Kick-off: radio-controlled car that turns into a robot

We need a toy sports car, driven by radio, that stands up into a robot at the press of a button and folds back at the next. The buyer is a toy brand that sells online to families with children from six years up. Its returns come from toys that arrive broken, arms snapped off in play and gears stripped by hand. Plan for 200,000 a year.

What it must do:
- Change form by itself within 1.5 s, with nothing to fit or remove. It keeps either form when switched off.
- Drive and steer in both forms on hard indoor floors, at 0.6 m/s or more.
- The robot shows a head, arms and legs, made from the car's own bodywork, and stands about 200 mm high.
- The car fits a tray of 260 x 110 x 70 mm and weighs no more than 400 g.
- Play for 20 minutes on a charge, and recharge from a USB supply.
- Answer our existing 2.4 GHz handset at 20 m. The handset is outside this project.

What it must survive:
- Parcel handling, and a fall of 0.7 m onto a hard floor.
- A child's hand leaning on it with 30 N, in either form.
- Being picked up by any part, the head included.
- Being forced by hand while it moves or rests. A caught finger must stop it without injury.

It has to pass EN 71-1, EN 62115 and ASTM F963. The battery may be reachable only with a tool.

The shop price is about 40 dollars, so the toy without handset and box must leave the factory at 9 dollars or less. Tooling is paid separately, but every motor, every painted surface and every minute of assembly comes out of the 9 dollars.

Processes, suppliers and layout are open.

**Design reasoning**

**What the two forms demand**

The robot is almost as tall as the car is long, so most of the bodywork has to rise. What stays down must carry the weight, the drive and the battery. I estimate 335 g in all, of which about 110 g moves. Raising that takes about 0.1 J.

The hard cases come from hands: 30 N pressed on a wheel, a push against the moving chest, an arm bent back. I let the joints yield where I can and size the rest for 30 N.

**A base that never leaves the floor**

The rear half of the car stays down as the robot's base. A single long arm could lift the front, but the bonnet would turn with it and end upright. I use a four-bar linkage instead. The belly is one link, 98.5 mm between pivots, and becomes legs and trunk. The roof is the other, 112.7 mm. They swing 106 and 90 degrees, and the bonnet arrives as a chest within 7 degrees of its attitude in the car.

The height follows from the roof. Its hinge lies 53 mm above the floor, and the hatch fixed to it reaches 145 mm from the hinge, which makes 198 mm.

**Steering without front wheels**

Steered front wheels would be useless once they hang in the air as part of the arms, and the robot would need a second system. So the two rear wheels are driven separately, and a caster 99 mm ahead of the axle carries the front. In the car the front tyres hang 1.2 mm clear of the floor, and both forms steer alike.

Each wheel has a size 130 motor, 1 mN m at 6,000 rpm. One gear stage of 34:9 would give 2.9 m/s and only about 0.2 N of push per wheel. Two stages give 15.1:1:
- Speed: 397 rpm on a 35 mm tyre, 0.73 m/s.
- Torque: 1 x 15.1 x 0.8 = 12 mN m, or 0.69 N per wheel.

The right drive is the left one turned half round, so both use the same gears.

**One motor for the whole change**

Separate motors for linkage, head and two arms would make four, and the price rules that out. One motor lifts the linkage, and the rest follows from its motion.

A worm and two spur stages give 251:1. The crank gets 0.001 x 251 x 0.39 = 0.098 N m at the rated load. Lifting averages 0.1 J / 2.23 rad = 0.045 N m, with an estimated peak of 0.09. The crank swings 128 degrees at 144 degrees a second, so a change takes 0.9 s.

Spur gears alone could let the robot sink when switched off. The single-start worm has a lead angle of 5.7 degrees and holds while its friction stays above about 0.1.

A worm that can't be driven back would lose its teeth to the first child who folds the robot by hand. So a sprung face clutch sits on the crank shaft. Its spring is compressed by 3.0 mm and gives 18 N. I estimate slip at 0.13 to 0.18 N m, depending on friction. That is above the lifting torque and below the 0.29 N m at which the motor stalls. Two switches, worked by a cam on the crank shaft, report the end positions.

**Arms that give way**

Each front wing, with its door and wheel, becomes an arm. On a plain hinge it would turn 59 degrees and the wheel with it. A 50 mm bar with a second link below it forms a parallelogram, which carries the door 41 mm outward and keeps it parallel to the car.

A small crank on the torso pushes a slider 9.4 mm to spread each bar. A rigid link here would pass every knock to the bar. Instead a centring spring grips bar and slider with 20 N mm, so about 0.4 N at the wrist bends the arm aside and it springs back. The lower link is alike on both faces and serves both sides.

The head swings on the roof's front pin. A torsion spring raises it, and the hatch presses it down as the roof closes.

**Materials chosen by volume and price**

At 200,000 a year all plastic pieces are injection moulded. That asks for draft, walls of about 1.5 mm and slides where holes run across the pull.
- Body and frames are ABS, coloured right through. Only the rims, the armour, the thigh plates and the small trims are painted, and the lamps silvered.
- Gears alternate between acetal and nylon, so that unlike plastics meet at every mesh.
- Tyres are TPE, stretched 3 % over their rims.
- The main hinge pins are 2 mm steel, made from wire and knurled where they are pressed in.
- The rear half-axles are 2.5 mm. With 30 N on one wheel they see 30 x 10.4 / 1.53 = 200 MPa at the bearing. A fall brings more, so they are hardened.

**Bought parts and wiring**

I buy three motors of one size, a protected 14500 cell of 500 mAh, a slide switch, two detector switches, dowels, screws and a USB charging lead. Twenty-nine of the screws are the same 2.2 x 6.5 mm.

All wiring stays in the base, so no lead crosses a moving hinge. The board's sockets differ except for the three motors. Swapped with a wheel's, the lift motor's lead would let it run on past its end switches, so it needs another kind of socket, still to be drawn. A 31 mm wire is a quarter wave at 2.4 GHz.

The cell lies low across the car, behind a door with two tongues and one captive screw. It is unplugged and charged outside the toy, which saves a charging circuit in the toy but means a screwdriver for every charge. The charging lead comes in the box and isn't in the parts list yet. It ends in the same keyed socket as the toy's and carries its own charging circuit, which gives 250 mA and stops at 4.2 V, because 5 V straight from the supply would leave only the cell's protection between a child and a fire.

**Assembly and repair**

The chassis takes the shin cover, caster, switch and wheel drives, then the drive cover, lift gearbox and board. The rear wheels follow. The linkage is built on the bench, with chest, arms and head, and set on the base. Its hinge pins go in from outside. The rear body is the last large piece. Four screws from below release it and expose board and lift gearbox. The cell and its door finish the toy.

**Check against the brief**

- Change within 1.5 s: met by calculation, 0.9 s.
- Holds its form unpowered: to be tested with greased gears. If the robot sinks, a thicker worm must bring the lead angle down.
- Drives in both forms at 0.6 m/s: met by calculation, 0.73 m/s. Steering: to be tested.
- Height 200 mm: met, 198 mm.
- Head, arms and legs from the bodywork: met for arms and legs, which are wings, doors and belly. The head is a separate piece under the bonnet, and the buyer has yet to be asked about it.
- Tray 260 x 110 x 70 mm: met, 228 x 96 x 62 mm over splitter, mirrors and fin.
- 400 g: met on the estimate of 335 g.
- 20 minutes: met by calculation. With both wheel motors at their 0.5 A limit and 30 mA for the radio, 0.5 Ah lasts 29 minutes.
- USB charging: to be tested, with the lead from the box. Its price counts toward the 9 dollars.
- 20 m range: to be tested.
- Parcel handling and 0.7 m fall: to be tested. The mirrors are the car's widest points and land first when it falls on its side. They can't absorb the fall's 2.3 J, so they must be of soft TPE or end inside the tyres' faces.
- 30 N: met by calculation for the half-axles, 200 MPa where hardened 23MnB4 yields above 600, and for the caster fork's stem, 30 x 6 / 6.5 = 28 MPa where acetal yields at about 65. On a front wheel of the robot it puts 30 x 36 / 15 = 72 MPa on the arm bar, which must be made higher. The rest is to be tested. A forward push on the chest folds the robot, but a hand that presses straight down above the links may not, so they must carry it.
- Picked up by any part: to be tested. At the head, the roof's front pin and a stop bar between the bonnet's hinge lugs take the load.
- Forced by hand: to be tested. The clutch slips at an estimated 4 N when the robot's chest is pushed forward or the car's nose is lifted.
- Caught finger: missed. The force is higher close to a hinge. Before release, gaps there must be covered, or through the whole swing stay either too narrow for a child's finger or too wide to pinch it; where, and what room the covers take from the folded car, has to be worked out. The model still has the unguarded gaps.
- Standards: to be tested, once the gaps near the hinges are guarded, because EN 71-1 too forbids a driven mechanism that can crush a finger. The battery door needs a screwdriver.
- 9 dollars: not costed. Pieces, paint and assembly minutes have to be priced before release. One lift motor, shared parts and self-coloured plastic serve it.

Two more weak spots remain. The robot stands on a narrow triangle, and at the current limit its wheels push with 2.4 N, which may lift the caster at a sudden start. I estimate the robot's centre of mass 60 mm up and 27 mm ahead of the axle, so the caster lifts at 3.3 x 27 / 60 = 1.5 N. The controller must therefore take 0.3 s to bring the wheels to full speed, and as long to stop them, which needs 0.335 x 0.73 / 0.3 = 0.8 N. The ramp is still to be tuned. The 8.4 mm caster roller suits hard floors and will drag in carpet.

design.py (build123d, millimetres) builds the pieces and their assembly, and ends with product, the parts list, where each made piece names the folder of its shop programs. Part 1 of 4:

FILE: design.py
"""Radio-controlled sports car that stands up into a robot. x: to its left, y: to the rear, z: up; the rear axle lies at y = 0."""
import cmath
import math
from functools import cache

from build123d import *


# ---------------------------------------------------------------- shop sizes
WALL = 1.5
DRAFT = 0.8
ROUND, THIN_ROUND, ROOT_ROUND = WALL / 2, 0.65, 0.4  # inside corners of the mouldings: between walls, between thin walls, and at the roots of ribs and bosses
SEAM = 0.7  # between panels that move
GLUE = 0.05
PIN, PIN_PRESS, PIN_RUN = 2.0, 1.98, 2.2  # pins and motor shafts are knurled, 0.2 over size, where they are pressed in
PIN_SEAT, PIN_TIGHT, PIN_CLOSE = 2.04, 2.1, 2.15  # round a pin that stands still; for the arms; for gears and hinges
AXLE_D, AXLE_PRESS, AXLE_RUN = 2.5, 2.47, 2.62  # the axles' journals; their ends are stepped down, so that no knurl touches a bearing
SHAFT_D, SHAFT_RUN = 3.5, 3.65  # the crank shaft and the journals of the lift rod's pins
ROD_TIP, ROD_PRESS, HEX, HEX_PRESS = 3.0, 2.97, 3.0, 2.93  # the stepped tips of these pins; the crank shaft's hexagons, across flats
PIN_HEAD_D, PIN_HEAD_H = 3.6, 0.8
SCREW, SCREW_LONG, PILOT, CLEAR, BOSS = 2.2, 6.5, 1.7, 2.4, 4.6  # thread-forming screws
SCREW_HEAD_D, SCREW_HEAD_H = 4.2, 1.83
PILOT_DEEP = 6.0

# ---------------------------------------------------------------- wheels
TYRE_R, TYRE_W, TREAD_BLOCKS = 17.5, 12.0, 36
RIM_R, RIM_LIP_R, SPOKES = 13.2, 14.3, 5
WHEEL_FACE = 45.8
AXLE_Z = TYRE_R
WHEELBASE = 126.0
FRONT_AXLE = (-WHEELBASE, AXLE_Z + 1.2)  # the front tyres hang clear of the floor, so that the car steers on its caster
CASTER_Y, CASTER_TRAIL, CASTER_TURN = -99.0, 6.0, 38.0
CASTER_BOSS_Z, CASTER_SEAT_Z, CASTER_STEM, CASTER_COLLAR = 9.2, 14.2, 4.0, 5.4
CASTER_TOP = 17.05  # in the car the armour's buckle lies on it
CASTER_RIB_X, CASTER_RIB_Z = (1.4, 2.6), (9.8, 6.6)  # two ribs under its bracket; their edge at the boss, and under the shin deck
ROLLER_R, ROLLER_W = 4.2, 3.6

# ---------------------------------------------------------------- the four-bar linkage as it lies in the car, (y, z)
KNEE = (-63.0, 47.0)  # torso on base
WAIST = (-158.0, 21.0)  # chest on torso
NAPE = (-126.0, 36.5)  # chest on roof; the head swings on the same pin
TAIL = (-14.5, 53.0)  # roof on base
ROOF_SWING = 90.0
LEVER_R, LEVER_ANGLE, EYE_R = 14.0, -31.0, 3.3
CRANK_R, ROD_LENGTH = 11.0, 30.8
CRANK_AT = (-43.0, 38.6)
HEAD_SWING = 58.5

# ---------------------------------------------------------------- left arm as it lies in the car, (x, y)
SHOULDER, WRIST = (24.9, -149.4), (29.8, -99.3)
GUIDE_STEP = (9.6, -4.3)  # the guide link's pins lie this far off the bar's; it runs under the bar and keeps the door parallel
ARM_SWING, ARM_X, ARM_WIDE = 59.0, 29.3, 3.6  # in the car both links lie at ARM_X, between armour and wheel housing
BAR_Z, GUIDE_Z = (25.8, 30.8), (22.6, 25.6)
KNUCKLE_Z, WRIST_TOP, WRIST_R = (27.4, 31.0), 32.8, 2.6  # the bar's fork holds the knuckle of the wheel housing
ARM_SEAT, SHOULDER_TOP, SHOULDER_PIN_Z, DOWEL, ROOT_PIN = 21.6, 32.4, 15.8, 20.0, 16.0  # both links turn on dowels between tray and bonnet
SPREAD_R, SPREAD_START, SPREAD_PEG = 5.9, 39.0, 3.0  # the torso's crank, which pushes the two sliders; in the car it leans forward
SLIDER_X, TAIL_START = (14.2, 19.6), 25.0  # the bar's tail points inward, and in the car so many degrees forward
FORK_X = (11.2, 14.0)  # the torso's two arms


def spot(p):
    return complex(*p)


def pair(c):
    return (c.real, c.imag)


def way(degrees):
    return cmath.rect(1, math.radians(degrees))


def angle(c):
    return math.degrees(cmath.phase(c))


def raised(y, z):
    """Where a point of the chest, as it lies in the car, stands in the robot."""
    return pair(NAPE_UP + (complex(y, z) - spot(NAPE)) * way(CHEST_PITCH))


def swing(at, degrees):
    """A turn about the cross axis through (y, z)."""
    return Pos(0, *at) * Rot(degrees, 0, 0) * Pos(0, -at[0], -at[1])


def joint_of(a, length_a, b, length_b):
    """Where two links from a and b meet, on the right of the way from a to b."""
    span = abs(b - a)
    return a + (b - a) / span * cmath.rect(length_a, -math.acos((length_a**2 + span**2 - length_b**2) / (2 * length_a * span)))


NAPE_UP = spot(TAIL) + (spot(NAPE) - spot(TAIL)) * way(-ROOF_SWING)
WAIST_UP = joint_of(NAPE_UP, math.dist(NAPE, WAIST), spot(KNEE), math.dist(KNEE, WAIST))
CHEST_PITCH = angle((NAPE_UP - WAIST_UP) / (spot(NAPE) - spot(WAIST)))
TORSO_SWING = angle((spot(WAIST) - spot(KNEE)) / (WAIST_UP - spot(KNEE)))
WAIST_SWING = TORSO_SWING + CHEST_PITCH
ROOF = swing(TAIL, -ROOF_SWING)
CHEST = Pos(0, *pair(NAPE_UP - spot(NAPE))) * swing(NAPE, CHEST_PITCH)

# The crank swings to and fro, and parks well short of both dead centres: about 4 N on the chest or under the nose slips the clutch.
LEVER_WAY = way(LEVER_ANGLE)
LEVER = pair(spot(TAIL) + LEVER_R * LEVER_WAY)
LEVER_UP = spot(TAIL) + LEVER_R * way(LEVER_ANGLE - ROOF_SWING)
CRANK_PIN, CRANK_PIN_CAR = (joint_of(spot(CRANK_AT), CRANK_R, end, ROD_LENGTH) for end in (LEVER_UP, spot(LEVER)))
CRANK_TURN, ROD_ANGLE = angle(CRANK_PIN - spot(CRANK_AT)), angle(LEVER_UP - CRANK_PIN)
LIFT_SWING = angle((CRANK_PIN_CAR - spot(CRANK_AT)) / (CRANK_PIN - spot(CRANK_AT)))

# Each slider's peg moves its bar through a spring. In the car it goes on by 0.3 after the door has shut, and so presses it home.
SPREAD_Y = WAIST[0] - SPREAD_R * math.sin(math.radians(SPREAD_START))
SPREAD_UP = WAIST_UP + SPREAD_R * way(90 + SPREAD_START - WAIST_SWING + CHEST_PITCH)
STROKE = WAIST[0] + SPREAD_R * math.sin(math.radians(WAIST_SWING - SPREAD_START)) - SPREAD_Y
SLIDER_MIDDLE = sum(SLIDER_X) / 2
SLIDER_PEG_Y = SHOULDER[1] + (SHOULDER[0] - SLIDER_MIDDLE) * math.tan(math.radians(ARM_SWING - TAIL_START)) - STROKE
TAIL_LEVER = STROKE / sum(math.tan(math.radians(turn)) for turn in (TAIL_START, ARM_SWING - TAIL_START))  # the lever that would just shut the door
ARM_OUT = pair((spot(WRIST) - spot(SHOULDER)) * (way(-ARM_SWING) - 1))
GUIDE_ROOT, GUIDE_END = pair(spot(SHOULDER) + spot(GUIDE_STEP)), pair(spot(WRIST) + spot(GUIDE_STEP))
SIDES, HANDS = (1, -1), {1: "left", -1: "right"}


# ---------------------------------------------------------------- features
def point(axis, u, v, level):
    """(u, v) is (y, z), (x, z) or (x, y) on the plane across that axis; a level is a number or a sloping plane."""
    w = level(u, v) if callable(level) else level
    return Vector({"x": (w, u, v), "y": (u, w, v), "z": (u, v, w)}[axis])


def inset(corners, by):
    """The outline moved inward. A corner is (u, v) or (u, v, radius)."""
    ring = [complex(*c[:2]) for c in corners]
    hand = math.copysign(1, sum((a.conjugate() * b).imag for a, b in zip(ring, ring[1:] + ring[:1])))
    moved = []
    for k, c in enumerate(corners):
        into, out = ring[k] - ring[k - 1], ring[(k + 1) % len(ring)] - ring[k]
        into, out = into / abs(into), out / abs(out)
        bend = into.conjugate() * out
        place = pair(ring[k] + 1j * hand * by * (into + out) / (1 + bend.real))
        moved.append((*place, max(c[2] - by * math.copysign(1, hand * bend.imag), 0.1)) if len(c) > 2 else place)
    return moved


def outline(axis, corners, level):
    """A closed sketch of lines and rounded corners."""
    ring, turns = [complex(*c[:2]) for c in corners], []
    for k, c in enumerate(corners):
        if len(c) == 2:
            turns.append([ring[k]])
            continue
        back, on = ((p - ring[k]) / abs(p - ring[k]) for p in (ring[k - 1], ring[(k + 1) % len(ring)]))
        half = abs(cmath.phase(on / back)) / 2
        reach, crown = c[2] / math.tan(half), c[2] / math.sin(half) - c[2]
        turns.append([ring[k] + back * reach, ring[k] + (back + on) / abs(back + on) * crown, ring[k] + on * reach])
    turns = [[point(axis, *pair(p), level) for p in turn] for turn in turns]
    edges = []
    for turn, following in zip(turns, turns[1:] + turns[:1]):
        edges += [Edge.make_three_point_arc(*turn)] if len(turn) > 1 else []
        edges.append(Edge.make_line(turn[-1], following[0]))
    return Wire(edges)


def between(first, second):
    """The solid ruled between two sketches of the same corners."""
    sides = []
    for a, b in zip(first.order_edges(), second.order_edges()):
        p, q, r, s = a @ 0, a @ 1, b @ 1, b @ 0
        flat = a.geom_type == GeomType.LINE and abs((q - p).cross(s - p).normalized().dot(r - p)) < 1e-7
        sides.append(Face(Wire.make_polygon([p, q, r, s])) if flat else Face.make_surface_from_curves(a, b))
    return Solid(Shell([Face(first), Face(second), *sides])).fix()


def pad(axis, corners, start, end, draft=DRAFT, bevel=None):
    """The sketch extruded from start to end, where it is smaller by its draft or by a bevel."""
    if bevel is None:
        bevel = max((point(axis, *c[:2], end) - point(axis, *c[:2], start)).length for c in corners) * math.tan(math.radians(draft))
    if not bevel and not callable(start) and not callable(end):
        return Solid.extrude(Face(outline(axis, corners, start)), point(axis, 0, 0, end - start))
    return between(outline(axis, corners, start), outline(axis, inset(corners, bevel), end))


def pocket(axis, corners, start, end, draft=DRAFT, bevel=None):
    """A pad to cut with, open at start, whose floor and corners are rounded."""
    core = pad(axis, corners, start, end, draft, bevel)
    mouth = [point(axis, *c, start) for c in corners]
    return core.fillet(ROUND, [edge for edge in core.edges() if not all(any((edge @ t - p).length < 1e-3 for p in mouth) for t in (0, 1))])


def rect(u0, u1, v0, v1, *radius):
    return [(u0, v0, *radius), (u1, v0, *radius), (u1, v1, *radius), (u0, v1, *radius)]


def post(axis, at, d, start, end, draft=DRAFT):
    """A round boss, d across at start; without draft, a pin or a hole."""
    place, long = Plane(point(axis, *at, start), z_dir=point(axis, 0, 0, end - start)), abs(end - start)
    if not draft:
        return Solid.make_cylinder(d / 2, long, place)
    return Solid.make_cone(d / 2, d / 2 - long * math.tan(math.radians(draft)), long, place)


def bore(axis, at, d, start, end):
    return post(axis, at, d, start, end, 0)


def pilot(axis, at, mouth, end):
    """The cored hole for a thread-forming screw, with its lead-in."""
    return post(axis, at, PILOT, mouth, end, 0.55).fuse(lead_in(axis, at, PILOT, mouth, math.copysign(1, end - mouth)))


def lead_in(axis, at, d, mouth, inward):
    """The chamfer at the mouth of a hole."""
    return post(axis, at, d + 0.8, mouth - 0.1 * inward, mouth + 0.45 * inward, 45)


def pin_hole(axis, at, d, mouth, end):
    """The hole for a pin, with its lead-in."""
    return [bore(axis, at, d, mouth, end), lead_in(axis, at, d, mouth, math.copysign(1, end - mouth))]


def running_bore(at, narrowest, *ends):
    """Round a pin along z; it opens a little toward its ends."""
    return [post("z", at, PIN_TIGHT, narrowest, end, -0.55) for end in ends]


def slot(a, b, d):
    """The outline of a slot or link with round ends."""
    along = (spot(b) - spot(a)) / math.dist(a, b) * d / 2
    return [(*pair(spot(p) + along * k), d / 2 - 0.02) for p, k in ((a, -1 - 1j), (b, 1 - 1j), (b, 1 + 1j), (a, -1 + 1j))]


def band(line, width):
    """The outline of a rib along a line."""
    ring, left, right = [spot(p) for p in line], [], []
    for k, p in enumerate(ring):
        into, out = (p - ring[k - 1] if k else ring[1] - p), (ring[k + 1] - p if k + 1 < len(ring) else p - ring[k - 1])
        into, out = into / abs(into), out / abs(out)
        step = 0.5j * width * (into + out) / (1 + (into.conjugate() * out).real)
        left.append(pair(p + step))
        right.append(pair(p - step))
    return left + right[::-1]


def whole(half):
    """An outline from its left half."""
    return [*half, *((-c[0], *c[1:]) for c in half[::-1] if c[0])]


def both(*solids):
    return [*solids, *(s.mirror(Plane.YZ) for s in solids)]


def web(corners, x0, x1, along, root):
    """A plate with that side outline, between x0 and x1 at its root; both faces are drafted along "y" or "z"."""
    k = "yz".index(along)
    slope = math.copysign(math.tan(math.radians(0.6)), sum(c[k] - root for c in corners))
    lean = lambda *at: slope * (at[k] - root)
    return pad("x", corners, lambda y, z: x0 + lean(y, z), lambda y, z: x1 - lean(y, z), bevel=0)


def common(solid, *others):
    for other in others:
        solid = Compound(solid.intersect(other).solids())
    return solid


def cut(*solids):
    add(list(solids), mode=Mode.SUBTRACT)


def inside_corners(part, *zones):
    """The sharp inside edges that lie in one of the zones (x0, x1, y0, y1, z0, z1) or in its mirror image; without zones, all of them."""
    sides = {}
    for face in part.faces():
        for edge in face.edges():
            sides.setdefault(edge, []).append(face)
    within = lambda p, zone: all(low <= c <= high for c, low, high in zip((abs(p.X), p.Y, p.Z), zone[::2], zone[1::2]))
    corners = []
    for edge, faces in sides.items():
        if len(faces) == 2 and edge.length and (not zones or any(all(within(edge @ t, zone) for t in (0, 0.25, 0.5, 1)) for zone in zones)):
            first, second = (face.normal_at(edge @ 0.5) for face in faces)
            corners += [edge] if first.cross(second).dot(edge % 0.5) < -0.3 else []
    return corners


def round_inside(builder, radius, *zones, longer=0.0):
    fillet([edge for edge in inside_corners(builder.part, *zones) if edge.length > longer], radius)


def mirrored(left):
    with BuildPart() as right:
        add(mirror(left, Plane.YZ, mode=Mode.PRIVATE))
    return right.part


def eased(rows, steps=3):
    """Rows of points with more rows between them, on curves that never overshoot."""
    spans = [b[0].Y - a[0].Y for a, b in zip(rows, rows[1:])]
    rates = [[(q - p) / span for p, q in zip(a, b)] for a, b, span in zip(rows, rows[1:], spans)]
    mean = lambda p, q: Vector(*(2 * u * v / (u + v) if u * v > 0 else 0 for u, v in zip(p, q)))
    slopes = [rates[0], *([mean(p, q) for p, q in zip(a, b)] for a, b in zip(rates, rates[1:])), rates[-1]]
    blend = lambda a, b, p, q, t: a + (b - a) * (t * t * (3 - 2 * t)) + (p * (1 - t) - q * t) * (t * (1 - t))
    return [[blend(a, b, p * span, q * span, n / steps) for a, b, p, q in zip(rows[k], rows[k + 1], slopes[k], slopes[k + 1])] for k, span in enumerate(spans) for n in range(steps)] + rows[-1:]


@cache
def skin(rows, crowns, depth=0.0, foot=0.0):
    """Bodywork lofted along y. A row is y and the creases (x, z) from the top down; crowns are the bulges between creases, as shares of their width.
    depth moves the surface inward. A row that starts at x = 0 is mirrored."""
    net = eased([[Vector(x, y, z) for x, z in creases] for y, *creases in rows])
    sections = []
    for i, row in enumerate(net):
        ahead, behind = net[max(i - 1, 0)], net[min(i + 1, len(net) - 1)]
        moved = []
        for j, p in enumerate(row):
            normals = [(row[k + 1] - row[k]).cross(behind[j] - ahead[j]).normalized() for k in (j - 1, j) if 0 <= k < len(row) - 1]
            mean = sum(normals, Vector())
            mean = Vector(mean.X if p.X else 0, 0, mean.Z).normalized()
            moved.append(p - mean * (depth * len(normals) / sum(n.dot(mean) for n in normals)))
        bulges = list(crowns)
        if not row[0].X:
            moved, bulges = [Vector(-p.X, p.Y, p.Z) for p in moved[:0:-1]] + moved, bulges[::-1] + bulges
        edges = []
        for a, b, bulge in zip(moved, moved[1:], bulges):
            edges.append(Edge.make_bezier(a, (a + b) / 2 + (b - a).cross(Vector(0, 2 * bulge, 0)), b) if bulge else Edge.make_line(a, b))
        low, y = foot - 2 * depth, row[0].Y
        closing = [moved[-1], Vector(moved[-1].X, y, low), Vector(moved[0].X, y, low), moved[0]]
        sections.append(Wire(edges + [Edge.make_line(a, b) for a, b in zip(closing, closing[1:])]))
    return Solid.make_loft(sections)


def skirt(lower, upper, z0, z1, depth=0.0):
    """The leaning walls round a body: its plan at two heights."""
    return between(outline("z", inset(whole(lower), depth), z0 - depth), outline("z", inset(whole(upper), depth), z1 + depth))


# ---------------------------------------------------------------- bonnet, lamps and hatch, as they lie in the car
BONNET_ROWS = (
    (-188, (0, 20.4), (2, 19.6), (24, 15), (33.5, 14), (39, 11.5), (42, 8), (42.5, 4)),
    (-176, (0, 29.6), (4.5, 27.9), (27.5, 23.8), (34.4, 24.8), (40, 21.2), (43.2, 16), (43.7, 4)),
    (-164, (0, 35.8), (8.5, 34.2), (29, 31), (35, 34.6), (41.3, 30.4), (44, 24), (44.5, 4)),
    (-150, (0, 40.4), (11.5, 39.6), (29.5, 36.9), (35.3, 41.6), (41.6, 37.4), (44.3, 30), (44.9, 4)),
    (-136, (0, 43.8), (12.5, 43.3), (30, 41.3), (35.6, 43.6), (41.4, 40), (44.3, 33), (45, 4)),
    (-120, (0, 46.5), (13, 46), (30, 44), (35.6, 44.4), (41, 41), (44, 35), (45, 4)),
)
BONNET_CROWNS = (0.0, 0.035, 0.03, 0.06, 0.05, 0.0)
NOSE_LOW = [(0, -185), (9, -183), (30.4, -170.6), (33, -174.2), (37.6, -172.6), (43.6, -164), (48, -150), (48, -124.5)]
NOSE_HIGH = [(0, -174), (7, -172), (26.5, -160.7), (29.8, -164.4), (34.6, -162.7), (40.6, -154.1), (47, -145), (47, -125.5)]
NOSE_GRILLE = [(0, -190), (29.3, -190), (29.3, -160), (0, -160)]
VENT_PLAN = [(13.2, -163.8), (18.2, -162.8), (24.5, -139), (15.5, -139)]
NOSE_Z = (17.0, 46.0)
BONNET_FOOT = 17.6
WING_SEAM = [(-148.9, 8, 8), (-148.6, 25, 25), (-144.5, 27.5, 33.8), (-138, 27, 44), (-131, 28, 57), (-123.5, 35.5, 66)]  # y, and z at x = 33 and x = 47
SCREEN_FOOT = [(0, -135.5), (12, -134.3), (24, -130), (32.5, -123.5), (34.6, -120)]
COWL = [(-29, -133), (-22, -140.5), (-11, -147.6), (0, -149.2), (11, -147.6), (22, -140.5), (29, -133)]
HATCH_PLAN = [(0, -158.6), (9.6, -159.6), (9.4, -147), (10.6, -145.8), (10.2, -135.2)]
BONNET_SCREWS, BONNET_PEG = [(31.0, -162.6), (-31.0, -162.6)], (0, -171.0)  # a driver reaches the screws beside the torso
TRAY_Z = (14.5, 16.0)
TRAY_SEAT = 18.2
LAMP_AT = Plane(origin=(37.5, -162, 32), x_dir=(0.74, 0.67, 0), z_dir=(0.5, -0.55, 0.67))
LAMP = [(-8, -10.4), (-3.4, -8.9), (-1.1, -4), (4.1, -0.4), (12.6, 10.7), (2.6, 6.2), (-4, 1.9), (-6.7, -4.6)]
LAMP_EYES, LAMP_SIDE = [((36.7, -169.6), 1.4), ((37.4, -161.6), 3.6), ((39.8, -154.4), 2.2)], 41.7
LAMP_PEGS, LAMP_PEG = [(36.2, -162.4), (39, -156.8)], 1.8
SPRING_WIRE, SPRING_R, SPRING_TURNS, SPRING_PITCH, SPRING_X, SPRING_LEGS = 0.4, 2.4, 6.25, 0.45, 2.6, (9.0, 5.5)  # the head's
NAPE_LUG_X, STOP_BAR = (11.4, 14.0), (NAPE[0] + SPRING_R + SPRING_WIRE / 2, -121.0, 29.0, 32.8)
ROOT_HUB_Z = (ARM_SEAT + 0.1, sum(GUIDE_Z) - ARM_SEAT - 0.1)


def vent(depth):
    """An air vent's channel, which runs out toward the windscreen."""
    floor = lambda rise: lambda x, y: 31 + rise + 0.48 * (y + 163) - 0.1 * (x - 15.5)
    return between(outline("z", inset(VENT_PLAN, -depth * 0.75), floor(-1.1 * depth)), outline("z", inset(VENT_PLAN, -depth * 1.2 - 2.2), floor(6)))


@cache
def bonnet_form(depth, *openings):
    walls = skirt(NOSE_LOW, NOSE_HIGH, *NOSE_Z, depth)
    return common(skin(BONNET_ROWS, BONNET_CROWNS, depth), walls.fuse(*openings) if openings else walls)


def cowl_crease():
    return pad("z", band(COWL, 1.0), 48, 36).cut(bonnet_form(0.25))


def wing_side(gap):
    """All that lies on the left door's side of the seam between wing and bonnet."""
    return between(*(outline("x", [*((row[0] - gap, row[k] + gap) for row in WING_SEAM), (-45, 70), (-45, 5)], x) for k, x in ((1, 33), (2, 47))))


def cabin_plan(grow):
    return inset(whole([*SCREEN_FOOT, (34.6, -100)]), -grow)


def nape_hole(d, lug):
    """Through the left one of a pair of lugs, where the pin enters, and through the right one."""
    return pin_hole("x", NAPE, d, lug[1] - 0.08, lug[0] - 0.2), [bore("x", NAPE, d, 0.2 - lug[0], -lug[1])]


def make_bonnet():
    with BuildPart() as bonnet:
        add(bonnet_form(0))
        cut(*both(vent(0)), cowl_crease())
        cut(bonnet_form(WALL, pad("z", whole(NOSE_GRILLE), 12, 40), pad("z", rect(-44, 44, -131, -122), 12, 47, 0)).cut(*both(vent(WALL))))
        # wing seams, lower edge, nose, windscreen edge, the opening for the hatch, and the holes for the lamps' pegs
        cut(*both(wing_side(SEAM)))
        cut(pad("x", [(-190, 20.4), (-168, 19), (-164, BONNET_FOOT), (-140, BONNET_FOOT), (-140, 5), (-190, 5)], -50, 50, 0))
        cut(pad("z", whole([(0, -182), (8.4, -180.2), (28.8, -166.3), (28.8, -190)]), 33, 20), pad("z", cabin_plan(SEAM + 0.3), 50, 30))
        cut(pad("z", inset(whole([*HATCH_PLAN[:-1], (10.2, -134.9), (14, -134.9), (14, -130)]), -0.6), 48, 30))
        cut(*both(*(bore("z", at, LAMP_PEG + 0.1, 39, 30) for at in LAMP_PEGS)))
        # grille blade and its two struts
        add(pad("z", whole([(0, -185.4), (12, -182.9, 20), (31.6, -171), (30.6, -169), (11, -180.5, 18), (0, -183.2)]), 20.5, 21.9))
        add(both(pad("z", [(29.6, -172.2), (31.7, -171), (30.7, -168.9), (28.6, -170.1)], 20.6, 19.3)))
        strut = pad("z", [(7.6, -179.6), (12.8, -185.2), (14.4, -184.4), (13.4, -179.8), (9.2, -178.2)], lambda x, y: 22.2 + 1.4 * (y + 183.2), 17.4, 0.6)
        add(both(common(strut, skin(BONNET_ROWS, BONNET_CROWNS, 0.4))))
        # screw bosses, and the peg that places the nose on the tray
        add([*(common(post("z", at, BOSS + 0.5, 36, TRAY_SEAT), bonnet_form(WALL / 2)) for at in BONNET_SCREWS), common(post("z", BONNET_PEG, 3.8, 36, TRAY_SEAT), bonnet_form(WALL / 2))])
        add([bore("z", BONNET_PEG, CLEAR - 0.1, TRAY_SEAT, TRAY_SEAT - WALL), post("z", BONNET_PEG, CLEAR - 0.1, TRAY_SEAT - WALL, TRAY_SEAT - WALL - 0.5, 35)])
        cut(*(pilot("z", at, TRAY_SEAT, 28.4) for at in BONNET_SCREWS))
        # seats of the arms' dowels
        for at, foot, long in ((SHOULDER, SHOULDER_TOP + 0.1, DOWEL), (GUIDE_ROOT, ROOT_HUB_Z[1] + 0.1, ROOT_PIN)):
            add(both(common(post("z", at, BOSS + 0.4, 42, foot, 1.2), bonnet_form(WALL / 2))))
            cut(*both(*pin_hole("z", at, PIN_SEAT, foot, SHOULDER_PIN_Z + long + 0.2), post("z", at, PILOT, foot, 36.6)))
        # hinge lugs for the roof, and the bar between them that stops the head
        y0, y1, z0, z1 = STOP_BAR
        lug = [(-143, 40.9), (-135.2, 42.7), (-134.2, 39.8), (y1 - 1.2, 39.4, 2.5), (y1, z0), (y0 - 4, z0)]
        add(both(web(lug, *NAPE_LUG_X, "z", 43)))
        add(pad("z", rect(-12, 12, y0, y1 - 0.5), z1, z0))
        cut(*sum(nape_hole(PIN_PRESS, NAPE_LUG_X), []))
    return bonnet.part


@cache
def make_lamp_lens_left():
    with BuildPart() as lens:
        add(common(LAMP_AT * pad("z", LAMP, -7, 6), bonnet_form(-1.0), pad("z", rect(30, LAMP_SIDE, -175, -145), 20, 45)))
        add([common(bore("z", at, d, 26, 42), bonnet_form(-1.35)) for at, d in LAMP_EYES])
        cut(bonnet_form(-GLUE))
        add([common(bore("z", at, LAMP_PEG, 39, 30), bonnet_form(-0.5)).cut(bonnet_form(1.1)) for at in LAMP_PEGS])
    return lens.part


def make_lamp_lens_right():
    return mirrored(make_lamp_lens_left())


HATCH_LUG_X = (6.6, 9.2)
HATCH_SCREW = (5.2, -111.0)
HATCH_SEAT = 43.6


def make_hatch():
    """Fixed to the roof: it shuts the bonnet of the car, and stands behind the head of the robot."""
    with BuildPart() as hatch:
        add(common(pad("z", whole(HATCH_PLAN), 30, 48), bonnet_form(0)))
        add(common(pad("z", whole([(0, -149.2), (9.0, -145.6), (9.6, -135.6)]), 48, 30), bonnet_form(WALL / 2)))
        cut(common(bonnet_form(WALL), pad("z", whole([(0, -149), (12, -144.2), (12, -165), (0, -165)]), 25, 50, 0)), bonnet_form(WALL + 0.8))
        cut(cowl_crease())
        # tongue under the windscreen, with the hinge lugs
        tongue = [(-137.5, 42.4), (-135, 41.4), (-125, HATCH_SEAT + WALL), (HATCH_SCREW[1] + 3.2, HATCH_SEAT + WALL), (HATCH_SCREW[1] + 3.2, HATCH_SEAT), (-124.6, HATCH_SEAT), (-134.5, 39.3), (-137.5, 40.2)]
        add(web(tongue, -9.4, 9.4, "z", 46))
        add(both(web([(-132, 41.6), (-125.6, 44.2), (-123, 44.2), (-123.2, 33.6, 2.6), (-128.6, 33.6, 2.6)], *HATCH_LUG_X, "z", 45)))
        cut(*sum(nape_hole(PIN_RUN, HATCH_LUG_X), []), *both(bore("z", HATCH_SCREW, CLEAR, 40, 48)))
    return hatch.part


# ---------------------------------------------------------------- left door with its wing and mirror, as it lies in the car
DOOR_ROWS = (
    (-154, (34, 37.5), (42, 34), (44.9, 29), (45.3, 19), (45.3, 15), (45.3, 8)),
    (-127, (34, 42.3), (42.5, 39.8), (45.3, 36.5), (45.8, 19), (45.8, 15), (45.8, 8)),
    (-102, (34, 40.4), (41.5, 35.8), (44.3, 32), (43.8, 18), (44.6, 14.5), (45.2, 8)),
    (-78, (34, 42), (40.3, 38.8), (43, 36.3), (42, 18.3), (44.6, 15), (45.2, 8)),
    (-50, (34, 46), (39.5, 43.6), (42.3, 41.3), (41.2, 20), (44.9, 16), (45.5, 8)),
)
DOOR_CROWNS = (0.03, 0.05, 0.02, 0.0, 0.0)
ARCH = [(-107.3, 9.8), (-107.8, 26, 14), (-116, 37.3, 14), (-134.5, 38, 16), (-144.6, 27.5, 12), (-144.6, 10.8)]
ARCH_FLARE = [(-103.2, 12.6), (-103.6, 27.5, 14), (-114, 39.6, 14), (-131, 40.2, 10), (-138.4, 30), (-130, 12.6)]
DOOR_EDGE = [(-152, 10.8), (-152, 50), (-62, 50), (-53.5, 41.6), (-56.3, 38.6), (-67.4, 19.5), (-68.8, 16.5), (-68.8, 11), (-100, 11.3), (-102.5, 9.8)]
DOOR_INSIDE = 35.4
HOUSING_X, HOUSING_R, FLANGE_X = 31.6, 20.0, (34.4, 35.9)
DOOR_SCREWS = [(-102.4, 17.0), (-95.5, 19.0)]


@cache
def door_form(depth):
    return skin(DOOR_ROWS, DOOR_CROWNS, depth)


@cache
def make_door_left():
    with BuildPart() as door:
        side = pad("x", [*DOOR_EDGE, *ARCH], DOOR_INSIDE, 46.6, 0.6)
        add(common(door_form(0), side, wing_side(0)))
        add(common(door_form(-0.6), side, pad("x", ARCH_FLARE, DOOR_INSIDE - 1, 47, bevel=0.6)))
        # mirror on its stalk
        stalk = pad("x", [(-100.8, 33.6), (-95, 33.6), (-97.6, 42.4), (-99.4, 42.4)], lambda y, z: 35.2 + 1.8 * (z - 39.8), lambda y, z: 42.2 + 0.2 * (z - 35), bevel=0.2)
        add(common(stalk, side))
        cut(door_form(WALL))
        root, tip = [(-100.6, 41.4, 0.4), (-96.8, 41.4, 0.4), (-96.7, 43.2, 0.4), (-100, 43, 0.6)], [(-99.6, 41.55, 0.7), (-94.6, 41.55, 0.7), (-94.4, 44.9, 0.8), (-98, 44.7, 1.6)]
        add([between(outline("x", root, 38.8), outline("x", tip, 47.2)), pad("x", tip, 47.2, 48.1, bevel=0.5)])
        # sill bead, side lamp, and the tab that laps the bonnet and stops on it
        add(pad("x", [(-106.6, 12.2), (-69.4, 12), (-69.4, 13.5), (-106.6, 13.6)], 44.2, 45.9, bevel=0.3))
        add([pad("x", rect(-148.1, -145.1, z, z + 0.8), 44.6, 45.8, bevel=0.2) for z in (23.3, 24.3)])
        add(pad("x", rect(-151, -146.4, 15.8, 21.2, 0.6), 44.6, 46.4, bevel=0.2))
        # bosses for the wheel housing
        add([common(post("x", at, BOSS + 0.2, 46, FLANGE_X[1]), door_form(WALL / 2)) for at in DOOR_SCREWS])
        cut(*(pilot("x", at, FLANGE_X[1], FLANGE_X[1] + PILOT_DEEP) for at in DOOR_SCREWS))
    return door.part


def make_door_right():
    return mirrored(make_door_left())


HUB_X = (28.3, 30.2, 37.0)  # face of the hub, seat of the axle's head, end of the bearing
FIST_TOP = GUIDE_Z[0] - 0.3
GUIDE_LUG_Z, GUIDE_SHELF_Z = (BAR_Z[0], 28.5), (20.5, GUIDE_Z[0] - 0.2)  # they hold the guide link's pin at both ends


def knuckle_holes():
    return pin_hole("z", WRIST, PIN_TIGHT, KNUCKLE_Z[1], KNUCKLE_Z[0] - 0.2), pin_hole("z", GUIDE_END, PIN_PRESS, GUIDE_LUG_Z[1], GUIDE_SHELF_Z[0] - 0.2)


@cache
def make_wheel_housing_left():
    y, z = FRONT_AXLE
    (wrist_x, wrist_y), (end_x, end_y), rear = WRIST, GUIDE_END, y + HOUSING_R
    vault = lambda r, foot: [(y - r, foot), (y - r, z + r, r - 0.05), (y + r, z + r, r - 0.05), (y + r, foot)]
    plate = lambda corners, z0, z1: pad("z", corners, lambda x, y: z0 + 0.01 * abs(x - FLANGE_X[1]), lambda x, y: z1 - 0.01 * abs(x - FLANGE_X[1]), bevel=0)
    with BuildPart() as housing:
        add(common(pad("x", vault(HOUSING_R, 13.6), FLANGE_X[1], 45, bevel=0.1), door_form(WALL + 0.1).fuse(pad("x", rect(-150, -100, 5, 45), 25, 37.5, 0))))
        add([pad("x", vault(HOUSING_R, 13.6), FLANGE_X[1], HOUSING_X + 2, bevel=0.1), pad("x", vault(HOUSING_R - 0.1, 13.7), HOUSING_X + 2, HOUSING_X, bevel=1.3)])
        # knuckle for the arm's fork, and the lugs for the guide link
        add(pad("z", [(wrist_x - WRIST_R, wrist_y + WRIST_R, WRIST_R - 0.1), (FLANGE_X[1], wrist_y + WRIST_R + 0.1), (FLANGE_X[1], rear - 7), (33.6, rear - 7), (32.2, wrist_y - WRIST_R - 0.2), (wrist_x - WRIST_R, wrist_y - WRIST_R, WRIST_R - 0.1)], lambda x, y: KNUCKLE_Z[0] - 0.01 * (x - wrist_x), lambda x, y: KNUCKLE_Z[1] + 0.01 * (x - wrist_x), bevel=0))
        add([plate([(FLANGE_X[1], end_y + 3.4), (end_x + 2.3, end_y + 2.3, 2.2), (end_x + 2.3, rear - reach), (FLANGE_X[1], rear - reach)], *levels) for levels, reach in ((GUIDE_LUG_Z, 4), (GUIDE_SHELF_Z, 1))])
        # forearm and fist
        add(pad("x", [(y - 16, 15.05), (y - 15, FIST_TOP), (y + 13, FIST_TOP), (y + 15, 17), (y + 6, 15.05)], HOUSING_X + 0.1, HUB_X[0] + 1, bevel=0.7))
        fingers = [*(rect(y - 14.2, y - 8.6, z, z + 1.6) for z in (15.9, 17.8, 19.7)), rect(y - 7.8, y - 5.6, 15.9, 21.3), *(rect(y + 5.6, y + 11.8, z, z + 1.6) for z in (17.8, 19.7))]
        add([pad("x", finger, HUB_X[0] + 1.1, HUB_X[0] + 0.5, bevel=0.3) for finger in fingers])
        cut(pad("x", vault(HOUSING_R - 1.3, 5), 45, HOUSING_X + 2, bevel=0.15), pad("x", vault(HOUSING_R - 1.45, 5.15), HOUSING_X + 2, HOUSING_X + 1.3, bevel=0.6))
        pockets = [(y - 14.4, 16.3), (y - 13.6, FIST_TOP - 1.5), (y - 5.2, FIST_TOP - 1.5), (y - 5.2, 16.3)], [(y + 5.2, 16.5), (y + 5.2, FIST_TOP - 1.5), (y + 11.8, FIST_TOP - 1.5), (y + 13, 18.2)]
        cut(*(pad("x", corners, HOUSING_X + 1.4, HUB_X[0] + 2.3, bevel=0.5) for corners in pockets))
        add([common(post("x", FRONT_AXLE, 9.6, HOUSING_X + 1.3, HUB_X[0], 4), pad("x", rect(y - 6, y + 6, 10, FIST_TOP), HOUSING_X + 1.3, HUB_X[0])), post("x", FRONT_AXLE, 5.6, HOUSING_X, HUB_X[2])])
        cut(post("x", FRONT_AXLE, 5.2, HUB_X[0], HUB_X[1], 3), *pin_hole("x", FRONT_AXLE, AXLE_RUN, HUB_X[1], HUB_X[2]))
        # flange for the door
        add(pad("x", [(rear - 0.7, 13.9), (-92.3, 15.6, 2.5), (-92.3, GUIDE_SHELF_Z[1], 2.5), (rear - 1.1, GUIDE_SHELF_Z[1])], FLANGE_X[1], FLANGE_X[0]))
        cut(*(bore("x", at, CLEAR, 30, 40) for at in DOOR_SCREWS), *sum(knuckle_holes(), []))
    return housing.part


def make_wheel_housing_right():
    return mirrored(make_wheel_housing_left())


# ---------------------------------------------------------------- roof and its bracket, as they lie in the car
ROOF_ROWS = (
    (-139, (0, 42.6), (28, 39.3), (31.6, 37.2), (33.4, 33), (34, 24)),
    (-122, (0, 49), (29.6, 44.2), (33, 41.8), (34.4, 37), (35, 24)),
    (-104, (0, 54.6), (27.6, 50.6), (31.4, 48), (34.5, 37.5), (35.2, 24)),
    (-86, (0, 58), (25.4, 55.8), (30.2, 53.2), (34.5, 40), (35.2, 24)),
    (-62, (0, 59.4), (24.4, 58.2), (30.8, 55), (34.5, 43.5), (35.2, 24)),
    (-37, (0, 59.4), (23.6, 58.7), (29.4, 57), (34, 45), (35, 24)),
    (-10, (0, 58.6), (23, 58.3), (28.6, 57.4), (33, 45), (34, 24)),
)
ROOF_CROWNS = (0.015, 0.07, 0.03, 0.0)
PILLAR = [(-58, 45), (-49.5, 54), (-42, 61)]
ROOF_TAIL_X, ROOF_END = 25.8, -13.0
BRACKET_Z, BRACKET_SCREW, BRACKET_SEAT, BRACKET_FRONT = (52.0, 53.4), (14.4, -41.0), 51.3, -53.0
TOWER_X, EAR_X, INNER_EAR_X, LEVER_X = (19.8, 22.6), (23.0, 25.3), (17.0, 19.4), (11.9, 15.8)


@cache
def roof_form(depth):
    return skin(ROOF_ROWS, ROOF_CROWNS, depth, foot=20)


def make_roof():
    with BuildPart() as roof:
        add(common(roof_form(0), pad("z", whole([*SCREEN_FOOT[:-1], (36, -118), (36, ROOF_END)]), 30, 62, 0.6)))
        glass = [pad("z", whole([(0, -134), (12, -132.8), (23, -128.8), (29, -123.4), (26.4, -104), (23.4, -87), (0, -90)]), 62, 36),
                 *both(pad("z", [(37, -116), (33.7, -114), (31.7, -101), (30.6, -84), (31.2, -62), (33, -57), (37, -57)], 56, 34, 0.6))]
        wipers = [pad("z", band(blade, 1.2), 36, 56, 0.6) for blade in ([(-14, -130.4), (-1, -132.2), (3, -131.8)], [(8, -131.4), (20, -128.2)])]
        dividers = both(pad("z", band([(36, -97.6), (30, -104)], 1.2), 34, 57, 0.6))
        cut(*(pane.cut(roof_form(0.3), *wipers, *dividers) for pane in glass))
        # air scoop and fin; the scoop's mouth is open at the top
        add(pad("z", whole([(6, -64), (4.6, -44), (0.9, -34), (0.9, ROOF_END - 2.5)]), 58.2, lambda x, y: 61 + 0.008 * (y + 64), bevel=0.3))
        cut(roof_form(WALL), pad("z", rect(-4.4, 4.4, -65, -62.2), 62, 59.7, bevel=0.4))
        # belt line, which the wrists pass under, and the edges that meet the rear body
        belt = [(-140, 40), (-122, 40.2), (-96, 40.0), (PILLAR[0][0] - 1, 44.2), (PILLAR[0][0] - 1, 10), (-140, 10)]
        cut(pad("x", belt, -40, 40, 0))
        cut(*both(pad("x", inset([(-64, 38.6), *PILLAR[1:], (0, 61), (0, 10), (-64, 10)], -SEAM), ROOF_TAIL_X, 40, 0)))
        # bosses for the bracket and the hatch, each in a rib that bears on them and takes the moment
        for (x, y), foot, reach, deep in ((BRACKET_SCREW, BRACKET_Z[1], (-52, -20), 4.9), (HATCH_SCREW, HATCH_SEAT + WALL, (-121, -108), 5.5)):
            boss = post("z", (x, y), BOSS + 0.2, 62, foot).fuse(pad("z", rect(x - 0.7, x + 0.7, *reach), 62, foot, 0.55))
            add(both(common(boss, roof_form(WALL / 2))))
            round_inside(roof, ROOT_ROUND, (x - BOSS, x + BOSS, reach[0] - 1, reach[1] + 1, foot - 1, BRACKET_Z[1] + 4.8))
            cut(*both(pilot("z", (x, y), foot, foot + deep)))
    return roof.part


def bracket_holes():
    """The left hinge's and the lever's; the right hinge's is the first one's mirror image."""
    return pin_hole("x", TAIL, PIN_PRESS, EAR_X[1] - 0.03, INNER_EAR_X[0] - 0.2), [bore("x", LEVER, ROD_PRESS, *LEVER_X), lead_in("x", LEVER, ROD_PRESS - 0.3, LEVER_X[1] - 0.07, -1)]


def make_roof_bracket():
    y, z = TAIL
    z0, z1 = BRACKET_Z
    with BuildPart() as bracket:
        add(pad("z", whole([(EAR_X[1], BRACKET_FRONT), (EAR_X[1], y - 4.6), (INNER_EAR_X[0] + 1, y - 4.6), (INNER_EAR_X[0] + 1, y - 3)]), z1, z0))
        cut(pad("z", rect(-9, 9, y - 14, y, 2), z0, z1))
        add(both(web([(BRACKET_FRONT, z1 - 0.1), (y - 5, z1 - 0.1), (y - 2.4, z + 2.9, 2.4), (y + 2.9, z + 2.9, 2.8), (y + 2.6, z - 2.6, 2.4), (-26.5, 36, 2), (BRACKET_FRONT, z0 - 3)], *EAR_X, "z", z + 3)))
        # inner ears, so that the hinge pins are held on both sides of the towers, and the lever that the lift rod pulls
        add(both(web([(y - 11, z1 - 0.1), (y - 5, z1 - 0.1), (y - 2.4, z + 2.9, 2.4), (y + 2.9, z + 2.9, 2.8), (y + 2.6, z - 2.8, 2.4), (y - 3, z - 2.8)], *INNER_EAR_X, "z", z + 3)))
        eye = lambda k: pair(spot(LEVER) + EYE_R * k * LEVER_WAY)
        add(web([(y - 22, z1 - 0.1), (y, z1 - 0.1), (*eye(1 + 1.15j), EYE_R - 0.3), (*eye(1 - 1j), EYE_R - 0.3), eye(-0.7 - 1j), (y - 3, z - 6.4), (y - 22, z0 - 1)], *LEVER_X, "z", z1))
        seats = [(s * BRACKET_SCREW[0], BRACKET_SCREW[1]) for s in SIDES]
        add([post("z", at, 5.6, z0 + 0.2, BRACKET_SEAT, 5) for at in seats])
        hinge_hole, lever_hole = bracket_holes()
        cut(*(bore("z", at, CLEAR, 48, 56) for at in seats), *both(*hinge_hole), *lever_hole)
    return bracket.part


# ---------------------------------------------------------------- rear body, intakes, engine grille and spoiler
CABIN_ROWS = (
    (-74, (0, 57), (23, 56), (28.6, 52.5), (34, 43), (36.2, 31), (37.2, 6)),
    (-45, (0, 59.6), (23.6, 59.2), (29.6, 57.6), (34.5, 46), (36.5, 31), (37.3, 6)),
    (-18, (0, 58.8), (23, 58.4), (29.4, 57.2), (34, 45.5), (36, 31), (37, 6)),
    (14, (0, 54.6), (17, 54), (25, 52.2), (29, 45), (32, 31), (33, 6)),
)
CABIN_CROWNS = (0.0, 0.05, 0.03, 0.0, 0.0)
HAUNCH_ROWS = (
    (-66, (0, 35), (37.5, 35), (40.5, 36), (43.4, 34), (44.6, 27), (45.2, 6)),
    (-32, (0, 42.4), (37.5, 42.2), (40.6, 44.4), (43.8, 41.4), (45.1, 33), (45.6, 6)),
    (-10, (0, 47.4), (35.5, 47), (38.8, 50.4), (43.3, 46), (45.5, 37), (46, 6)),
    (8, (0, 49.2), (34.5, 48.7), (38.2, 51), (43, 46.5), (45.5, 37.5), (46, 6)),
    (24, (0, 48.4), (34.3, 47.9), (38, 49), (42.4, 45), (44.9, 35), (45.5, 6)),
    (42, (0, 43.5), (33, 42.6), (36.5, 42.6), (40.3, 39.6), (43.2, 31), (44, 6)),
)
HAUNCH_CROWNS = (0.0, 0.05, 0.08, 0.04, 0.0)
HAUNCH_Z = (8.0, 54.0)
INTAKE_LEAN, INTAKE_YAW, INTAKE_AT = 0.48, 0.55, (45.0, -49.0, 16.0)
SILL_Z = (10.5, 16.5)
BODY_SCREWS = [(38.0, -25.0), (-38.0, -25.0), (34.4, 24.0), (-34.4, 24.0)]
BODY_SEAT = 35.0

SPOILER_PEGS, SPOILER_PEG = [(39.9, 19.0), (-39.9, 19.0), (0, 26.5)], 1.5
INTAKE_WINDOW = [(38, 19.3), (42.4, 18.4), (42.6, 35.6), (41.4, 39.4), (38.3, 39.4)]  # (x, z)
INTAKE_GATE = (40.0, -37.3, 37.4)
JAMB, JAMB_X = [(-69, SILL_Z[0]), (-66.4, 20), (-65, 31), *PILLAR], 33.2


def intake_face(x, z):
    return INTAKE_AT[1] + INTAKE_LEAN * (z - INTAKE_AT[2]) + INTAKE_YAW * (x - INTAKE_AT[0])


def behind_intake(depth):
    return lambda x, z: intake_face(x, z) + depth


def intake_windows(start):
    return both(pad("y", INTAKE_WINDOW, start, behind_intake(2.3), bevel=0))


@cache
def haunch_form(depth):
    lower, upper = ([(x, intake_face(x, z)) for x in (33, 48)] + tail for z, tail in zip(HAUNCH_Z, ([(48, 33), (31, 39), (8, 40)], [(47.5, 26), (30, 32.5), (8, 33.5)])))
    return common(skin(HAUNCH_ROWS, HAUNCH_CROWNS, depth), skirt(lower, upper, *HAUNCH_Z, depth))


@cache
def cabin_form(depth):
    form = common(skin(CABIN_ROWS, CABIN_CROWNS, depth), pad("x", inset([(-80, -9), (-80, 70), (3, 70), (13, 38), (13, -9)], depth), -45, 45, 0))
    scoop = between(outline("z", inset([(33.2, -50.6), (30.6, -38), (33.2, -33), (42, -33), (42, -52.6)], -depth), 47.4 - depth), outline("z", inset([(31.2, -50.7), (28.8, -38), (32, -30), (42, -30), (42, -53.2)], -depth), 62))
    return form.cut(*both(scoop))


def make_rear_body():
    sill = lambda depth: both(pad("z", inset([(32, -69.5), (43, -69.5 + 1.6), (45.4, -66.6), (45, -44), (32, -44)], depth), 8 - depth, lambda x, y: SILL_Z[1] - depth + 0.12 * (45 - x), 5))
    with BuildPart() as body:
        add([cabin_form(0), haunch_form(0)])
        round_inside(body, ROOT_ROUND, (0, 37, -47, 10, 30, 50), longer=9)
        add([s.cut(pad("z", rect(-35.6, 35.6, -80, -40), 0, 30, 0)) for s in sill(0)])
        add(pad("z", rect(-6, 6, 35.4, 37), 29, 34.5))  # number plate
        # fin, sill beads and tail lamps
        add(pad("z", whole([(1, -6.2), (1, 20.4)]), 47.5, 61.6, 1.2))
        round_inside(body, ROOT_ROUND, (0, 1.5, -7, 21, 47, 60))
        add(both(pad("z", [(44, -66), (46, -66), (46.6, -19.4), (44, -19.4)], 9, 12.3, 12)))
        add(both(common(pad("x", [(20.6, 12), (40, 12), (40, 26), (26, 38.4)], 41, 48, 0), haunch_form(-1.1))))
        # flares of the wheel arches, and the scoops on the haunches
        add(both(common(pad("x", [(-22.7, 9.5), (-21.8, 27, 20), (-9.5, 39.8, 20), (11, 41.4, 10), (21, 28), (21.4, 9.5)], 41, 48, 0), haunch_form(-0.5))))
        add(both(pad("z", [(38.9, -9), (42.6, -8), (41.6, 5), (38.9, 7)], 44, lambda x, y: 51.9 - 0.09 * (y + 9) - 0.7 * (x - 38.9), bevel=0.2)))
        cut(cabin_form(WALL).cut(*both(web(band(JAMB[:4], 2 * WALL), JAMB_X, 40, "z", 45))), haunch_form(WALL), *sill(WALL))
        # front edge, wheel arches, lower edge and the bay of the roof
        arch = [(-19.1, SILL_Z[0]), (-18.8, 25.5, 18), (-8, 36.9, 18), (9.5, 38.6, 8), (18.8, 26, 20), (19.6, 13.6)]
        cut(pad("x", [(-80, 65), (-80, 0), (45, 0), (45, 33), (34, 30.4), (28.2, 16.4), *arch[::-1], *JAMB, (-42, 65)], -50, 50, 0))
        cut(pad("z", whole([(ROOF_TAIL_X + SEAM + 0.3, -70), (ROOF_TAIL_X + SEAM + 0.3, -8), (1.7, -8), (1.7, -5.2)]), 64, 40))
        cut(*intake_windows(behind_intake(-0.5)))
        round_inside(body, ROUND, (0, 40.5, 28, 33.6, 10, 47), (0, 28, 6, 9, 46, 55))
        # the tabs at the sills' ends, which the doors shut on
        add(both(pad("z", [(41.7, -66.9), (41.7, -72.6), (42.3, -72.6), (43.38, -70.6), (43.38, -66.4)], SILL_Z[0] + 0.05, 13.4, bevel=0.14)))
        # bosses
        add([common(post("z", at, BOSS + 0.2, 52, BODY_SEAT, 0.6), haunch_form(WALL / 2)) for at in BODY_SCREWS])
        round_inside(body, ROOT_ROUND, *((x - BOSS, x + BOSS - 0.6, y - 3.5, y + 3.5, BODY_SEAT + 1, 48) for x, y in BODY_SCREWS[::2]))
        cut(*(pilot("z", at, BODY_SEAT, 41.5 if at[1] < 0 else 46) for at in BODY_SCREWS), *(bore("z", at, SPOILER_PEG + 0.1, 42, 54) for at in SPOILER_PEGS))
    return body.part


@cache
def make_intake_left():
    with BuildPart() as intake:
        add(pad("y", inset(INTAKE_WINDOW, GLUE), behind_intake(0.7), behind_intake(2.3), bevel=0))
        add([pad("y", rect(38.7, 41.4, z - 0.45, z + 0.45), behind_intake(0.8), behind_intake(0.2), bevel=0.2) for z in (34.8, 36.3, 37.8)])
        # the gate's pad on its back, so that the glued edge stays clean
        x, y, z = INTAKE_GATE
        add(post("y", (x, z), 1.8, intake_face(x, z) + 1.5, y))
    return intake.part


def make_intake_right():
    return mirrored(make_intake_left())


GRILLE_PLAN = [(1.6, 11.4), (26, 11.4), (30.4, 6), (34.2, -14), (35.2, -27), (38.2, -27), (37.3, -12), (36.2, 6), (35.8, 22), (29, 29.5), (1.6, 30.5)]


@cache
def make_engine_grille_left():
    """The black deck behind the cabin, with its strip down the haunch."""
    with BuildPart() as grille:
        add(common(pad("z", GRILLE_PLAN, 38, 56, 0.6), skin(HAUNCH_ROWS, HAUNCH_CROWNS, -1.5)))
        cut(*(pad("z", rect(5, 27, y, y + 1.9), 52, 47).cut(skin(HAUNCH_ROWS, HAUNCH_CROWNS, -1.05)) for y in (15, 18.5, 22, 25.5)))
        cut(skin(HAUNCH_ROWS, HAUNCH_CROWNS, -GLUE), cabin_form(-0.3))
    return grille.part


def make_engine_grille_right():
    return mirrored(make_engine_grille_left())


WING_TOP = 60.0


def make_spoiler():
    wing = lambda x, y: WING_TOP - 1.8 + 0.14 * (y - 28)
    with BuildPart() as spoiler:
        add(pad("z", whole([(0, 30), (20, 26.4), (40.4, 25.6), (40.4, 36), (22, 36.4), (20, 38), (0, 41)]), lambda x, y: wing(x, y) - WALL, wing, bevel=0.25))
        add(both(web([(15.2, 49), (21, 52), (26, 60.4), (38.6, 60.6), (38.4, 56.4), (32.5, 51), (23, 47)], 38.9, 40.9, "z", 61)))
        add(web([(21, 47), (21.4, 61.4), (43, 61.4), (40.6, 53), (37.6, 47)], -1.1, 1.1, "z", 62))
        cut(haunch_form(-GLUE))
        add([post("z", at, SPOILER_PEG, 50.2, 46.6) for at in SPOILER_PEGS])
    return spoiler.part


# ---------------------------------------------------------------- chest tray, sliders, arm bars and guide links, as they lie in the car
TRAY_PLAN = [(0, -186.6), (11, -185), (30, -176.2), (44.2, -169.4), (46.4, -167), (46.4, -152.6), (37.5, -151.4), (33, -151.4), (27.6, -146.4), (SLIDER_X[0] + 2.2, -147.6), (SLIDER_X[0] + 2.2, -155.2),
             (FORK_X[1] + 0.2, -155.8), (FORK_X[1] + 0.2, -166), (FORK_X[0] - 0.2, -166), (FORK_X[0] - 0.2, -154.4), (0, -154.4)]
WAIST_EARS = [(FORK_X[0] - 3, FORK_X[0] - 0.2), (SLIDER_X[1] + 0.2, SLIDER_X[1] + 3)]
WAIST_PIN = (-22.4, 21.6)  # pressed in from the right, until it bottoms in the last ear
SLIDER_PLATE, SLIDER_TOP = 1.6, WAIST[1] + SPREAD_R + 0.4
ARM_WIRE, ARM_COIL_R, ARM_TURNS, ARM_PITCH, ARM_LEG = 0.7, 2.5, 7.5, 0.75, 10.2
ARM_COIL_Z, ARM_PEG = ARM_SEAT + 0.6, 2 * ARM_COIL_R - ARM_WIRE
COLLAR_Z = ARM_COIL_Z + ARM_TURNS * ARM_PITCH + 0.6
TAIL_FOOT = ARM_SEAT - 1.2  # the bar's tail hangs down beside the spring's seat, so that the lower leg can't pass under it
TAIL_AT = Pos(*SHOULDER) * Rot(0, 0, TAIL_START)  # the bar's tail points along its -x


def waist_hole():
    """Through the ears, and through the right fin, which the pin passes"""
    mouth = 0.07 - WAIST_EARS[1][1]
    return [bore("x", WAIST, PIN_PRESS, mouth, WAIST_PIN[1]), lead_in("x", WAIST, PIN_PRESS - 0.2, mouth + 0.1, 1), bore("x", WAIST, PIN_PRESS + 0.6, mouth, -70)]


def make_chest_tray():
    z0, z1 = TRAY_Z
    y, z = WAIST
    with BuildPart() as tray:
        add(pad("z", whole(TRAY_PLAN), z0, z1, bevel=0.25))
        # splitter fins, lamp feet and the wall behind the grille
        add(both(web([(-167, z1 - 0.2), (-165, 23.8), (-159, 24.8), (-153, 18.4), (-153, z1 - 0.2)], 44.7, 46.1, "z", z0)))
        add(both(pad("z", [(29.5, -175.4), (37, -172.2), (41.5, -166.6), (40, -165.6), (36, -170.2), (29.5, -173.2)], z1 - 0.2, 18.2, bevel=0.3)))
        round_inside(tray, ROOT_ROUND, (29, 42, -176, -165, z1 - 0.1, z1 + 0.1))
        cut(*both(pad("z", [(31, -175.8), (37, -173.2), (36.2, -171.7), (31, -173.9)], 18.3, z1 + 0.4, bevel=0.3)))
        # the weave on the splitter's lip, as two rows of dimples
        lip = [spot(a) + (spot(b) - spot(a)) * ((k + 0.5 + row / 2) / count + 1j * (1.3 + 1.1 * row) / math.dist(a, b)) for a, b, count in zip(TRAY_PLAN, TRAY_PLAN[1:], (5, 9)) for row in (0, 1) for k in range(count - row)]
        cut(*both(*(pad("z", [pair(at + 0.7 * way(90 * k)) for k in range(4)], z1 + 0.05, z1 - 0.2, bevel=0.2) for at in lip)))
        add(common(pad("z", band([(-28.4, -166.2), (-19, -171.6), (-9, -175.8), (0, -177.4), (9, -175.8), (19, -171.6), (28.4, -166.2)], 1.6), z1 - 0.2, 31, 0.6), skin(BONNET_ROWS, BONNET_CROWNS, WALL + 0.2)))
        round_inside(tray, THIN_ROUND, (0, 29, -180, -160, z1 - 0.1, z1 + 0.1), (44, 45, -168, -152, z1 - 0.1, z1 + 0.1))
        # ears of the waist hinge, slider guides and arm pivots
        add(both(*(web([(y - 4.8, z0), (y - 2.9, z + 2.9, 2.8), (y + 2.9, z + 2.9, 2.8), (y + 3.2, z0)], *ear, "z", z0) for ear in WAIST_EARS)))
        add(both(pad("z", rect(SLIDER_X[1] + 0.15, SLIDER_X[1] + 1.45, -169.6, -148), z1 - 0.2, 19)))
        add(both(post("z", SHOULDER, 5.6, z0, ARM_SEAT, 1.2), post("z", GUIDE_ROOT, 4.8, z0, ARM_SEAT, 1.2), pad("z", band([SHOULDER, GUIDE_ROOT], 1.2), z1 - 0.2, ARM_SEAT - 1.5)))
        seats = [*BONNET_SCREWS, BONNET_PEG]
        add([post("z", at, 8.0, z1 - 0.2, TRAY_SEAT, 8) for at in seats])
        round_inside(tray, ROOT_ROUND, (0, WAIST_EARS[0][0] + 0.1, -176, -154, z1 - 0.1, z1 + 0.1), (WAIST_EARS[1][1] - 0.1, 37, -163, -146, z1 - 0.1, z1 + 0.1), longer=5)
        cut(*(post("z", at, 5.2, z0, TRAY_SEAT - WALL, 3) for at in seats), *(bore("z", at, CLEAR, z0, 20) for at in seats))
        for at in (SHOULDER, GUIDE_ROOT):
            cut(*both(bore("z", at, PIN_SEAT, SHOULDER_PIN_Z, TRAY_SEAT), post("z", at, PIN_SEAT, TRAY_SEAT, ARM_SEAT, -0.6), lead_in("z", at, PIN_SEAT, ARM_SEAT, -1)))
        cut(*waist_hole())
    return tray.part


def make_arm_slider():
    """Lies about x = 0. The torso's crank runs between its ribs and the waist pin in its slot."""
    y, z = WAIST
    half, gap, floor, nose = (SLIDER_X[1] - SLIDER_X[0]) / 2, SPREAD_PEG / 2 + 0.06, TRAY_Z[1] + 0.1, y - STROKE - 2.4
    front, rear, peg = SPREAD_Y - gap, SPREAD_Y + gap, ARM_PEG - 0.06
    plate = [(nose, floor, 1), (SLIDER_PEG_Y, floor), (SLIDER_PEG_Y, z + 2.6), (rear + 1.5, z + 2.6), (rear + 1.5, SLIDER_TOP), (front - 1.5, SLIDER_TOP), (front - 1.5, z + 2.6), (nose, z + 2.6, 2)]
    ribs = [[(edge, floor), (edge, SLIDER_TOP), (edge + s * 1.5, SLIDER_TOP), (edge + s * 1.5, floor + 1.4), (end, floor + 1.4), (end, floor)] for edge, s, end in ((front, -1, nose + 1), (rear, 1, SLIDER_PEG_Y))]
    with BuildPart() as slider:
        add([pad("x", plate, 0, SLIDER_PLATE / 2, 0), *(pad("x", rib, 0, half, 0) for rib in ribs)])
        mirror(about=Plane.YZ)
        add([bore("z", (0, SLIDER_PEG_Y), peg, floor, COLLAR_Z + 0.8), post("z", (0, SLIDER_PEG_Y), peg, COLLAR_Z + 0.8, COLLAR_Z + 1.6, 40)])
        cut(pad("x", slot((y - STROKE - 0.1, z), (y + 0.1, z), PIN_RUN), -half, half, 0))
    return slider.part


def fork_gap():
    return pad("y", rect(WRIST[0] - 4, WRIST[0] + 4, KNUCKLE_Z[0] - 0.08, KNUCKLE_Z[1] + 0.08), WRIST[1] - WRIST_R - 0.6, WRIST[1] + 40, -0.55)
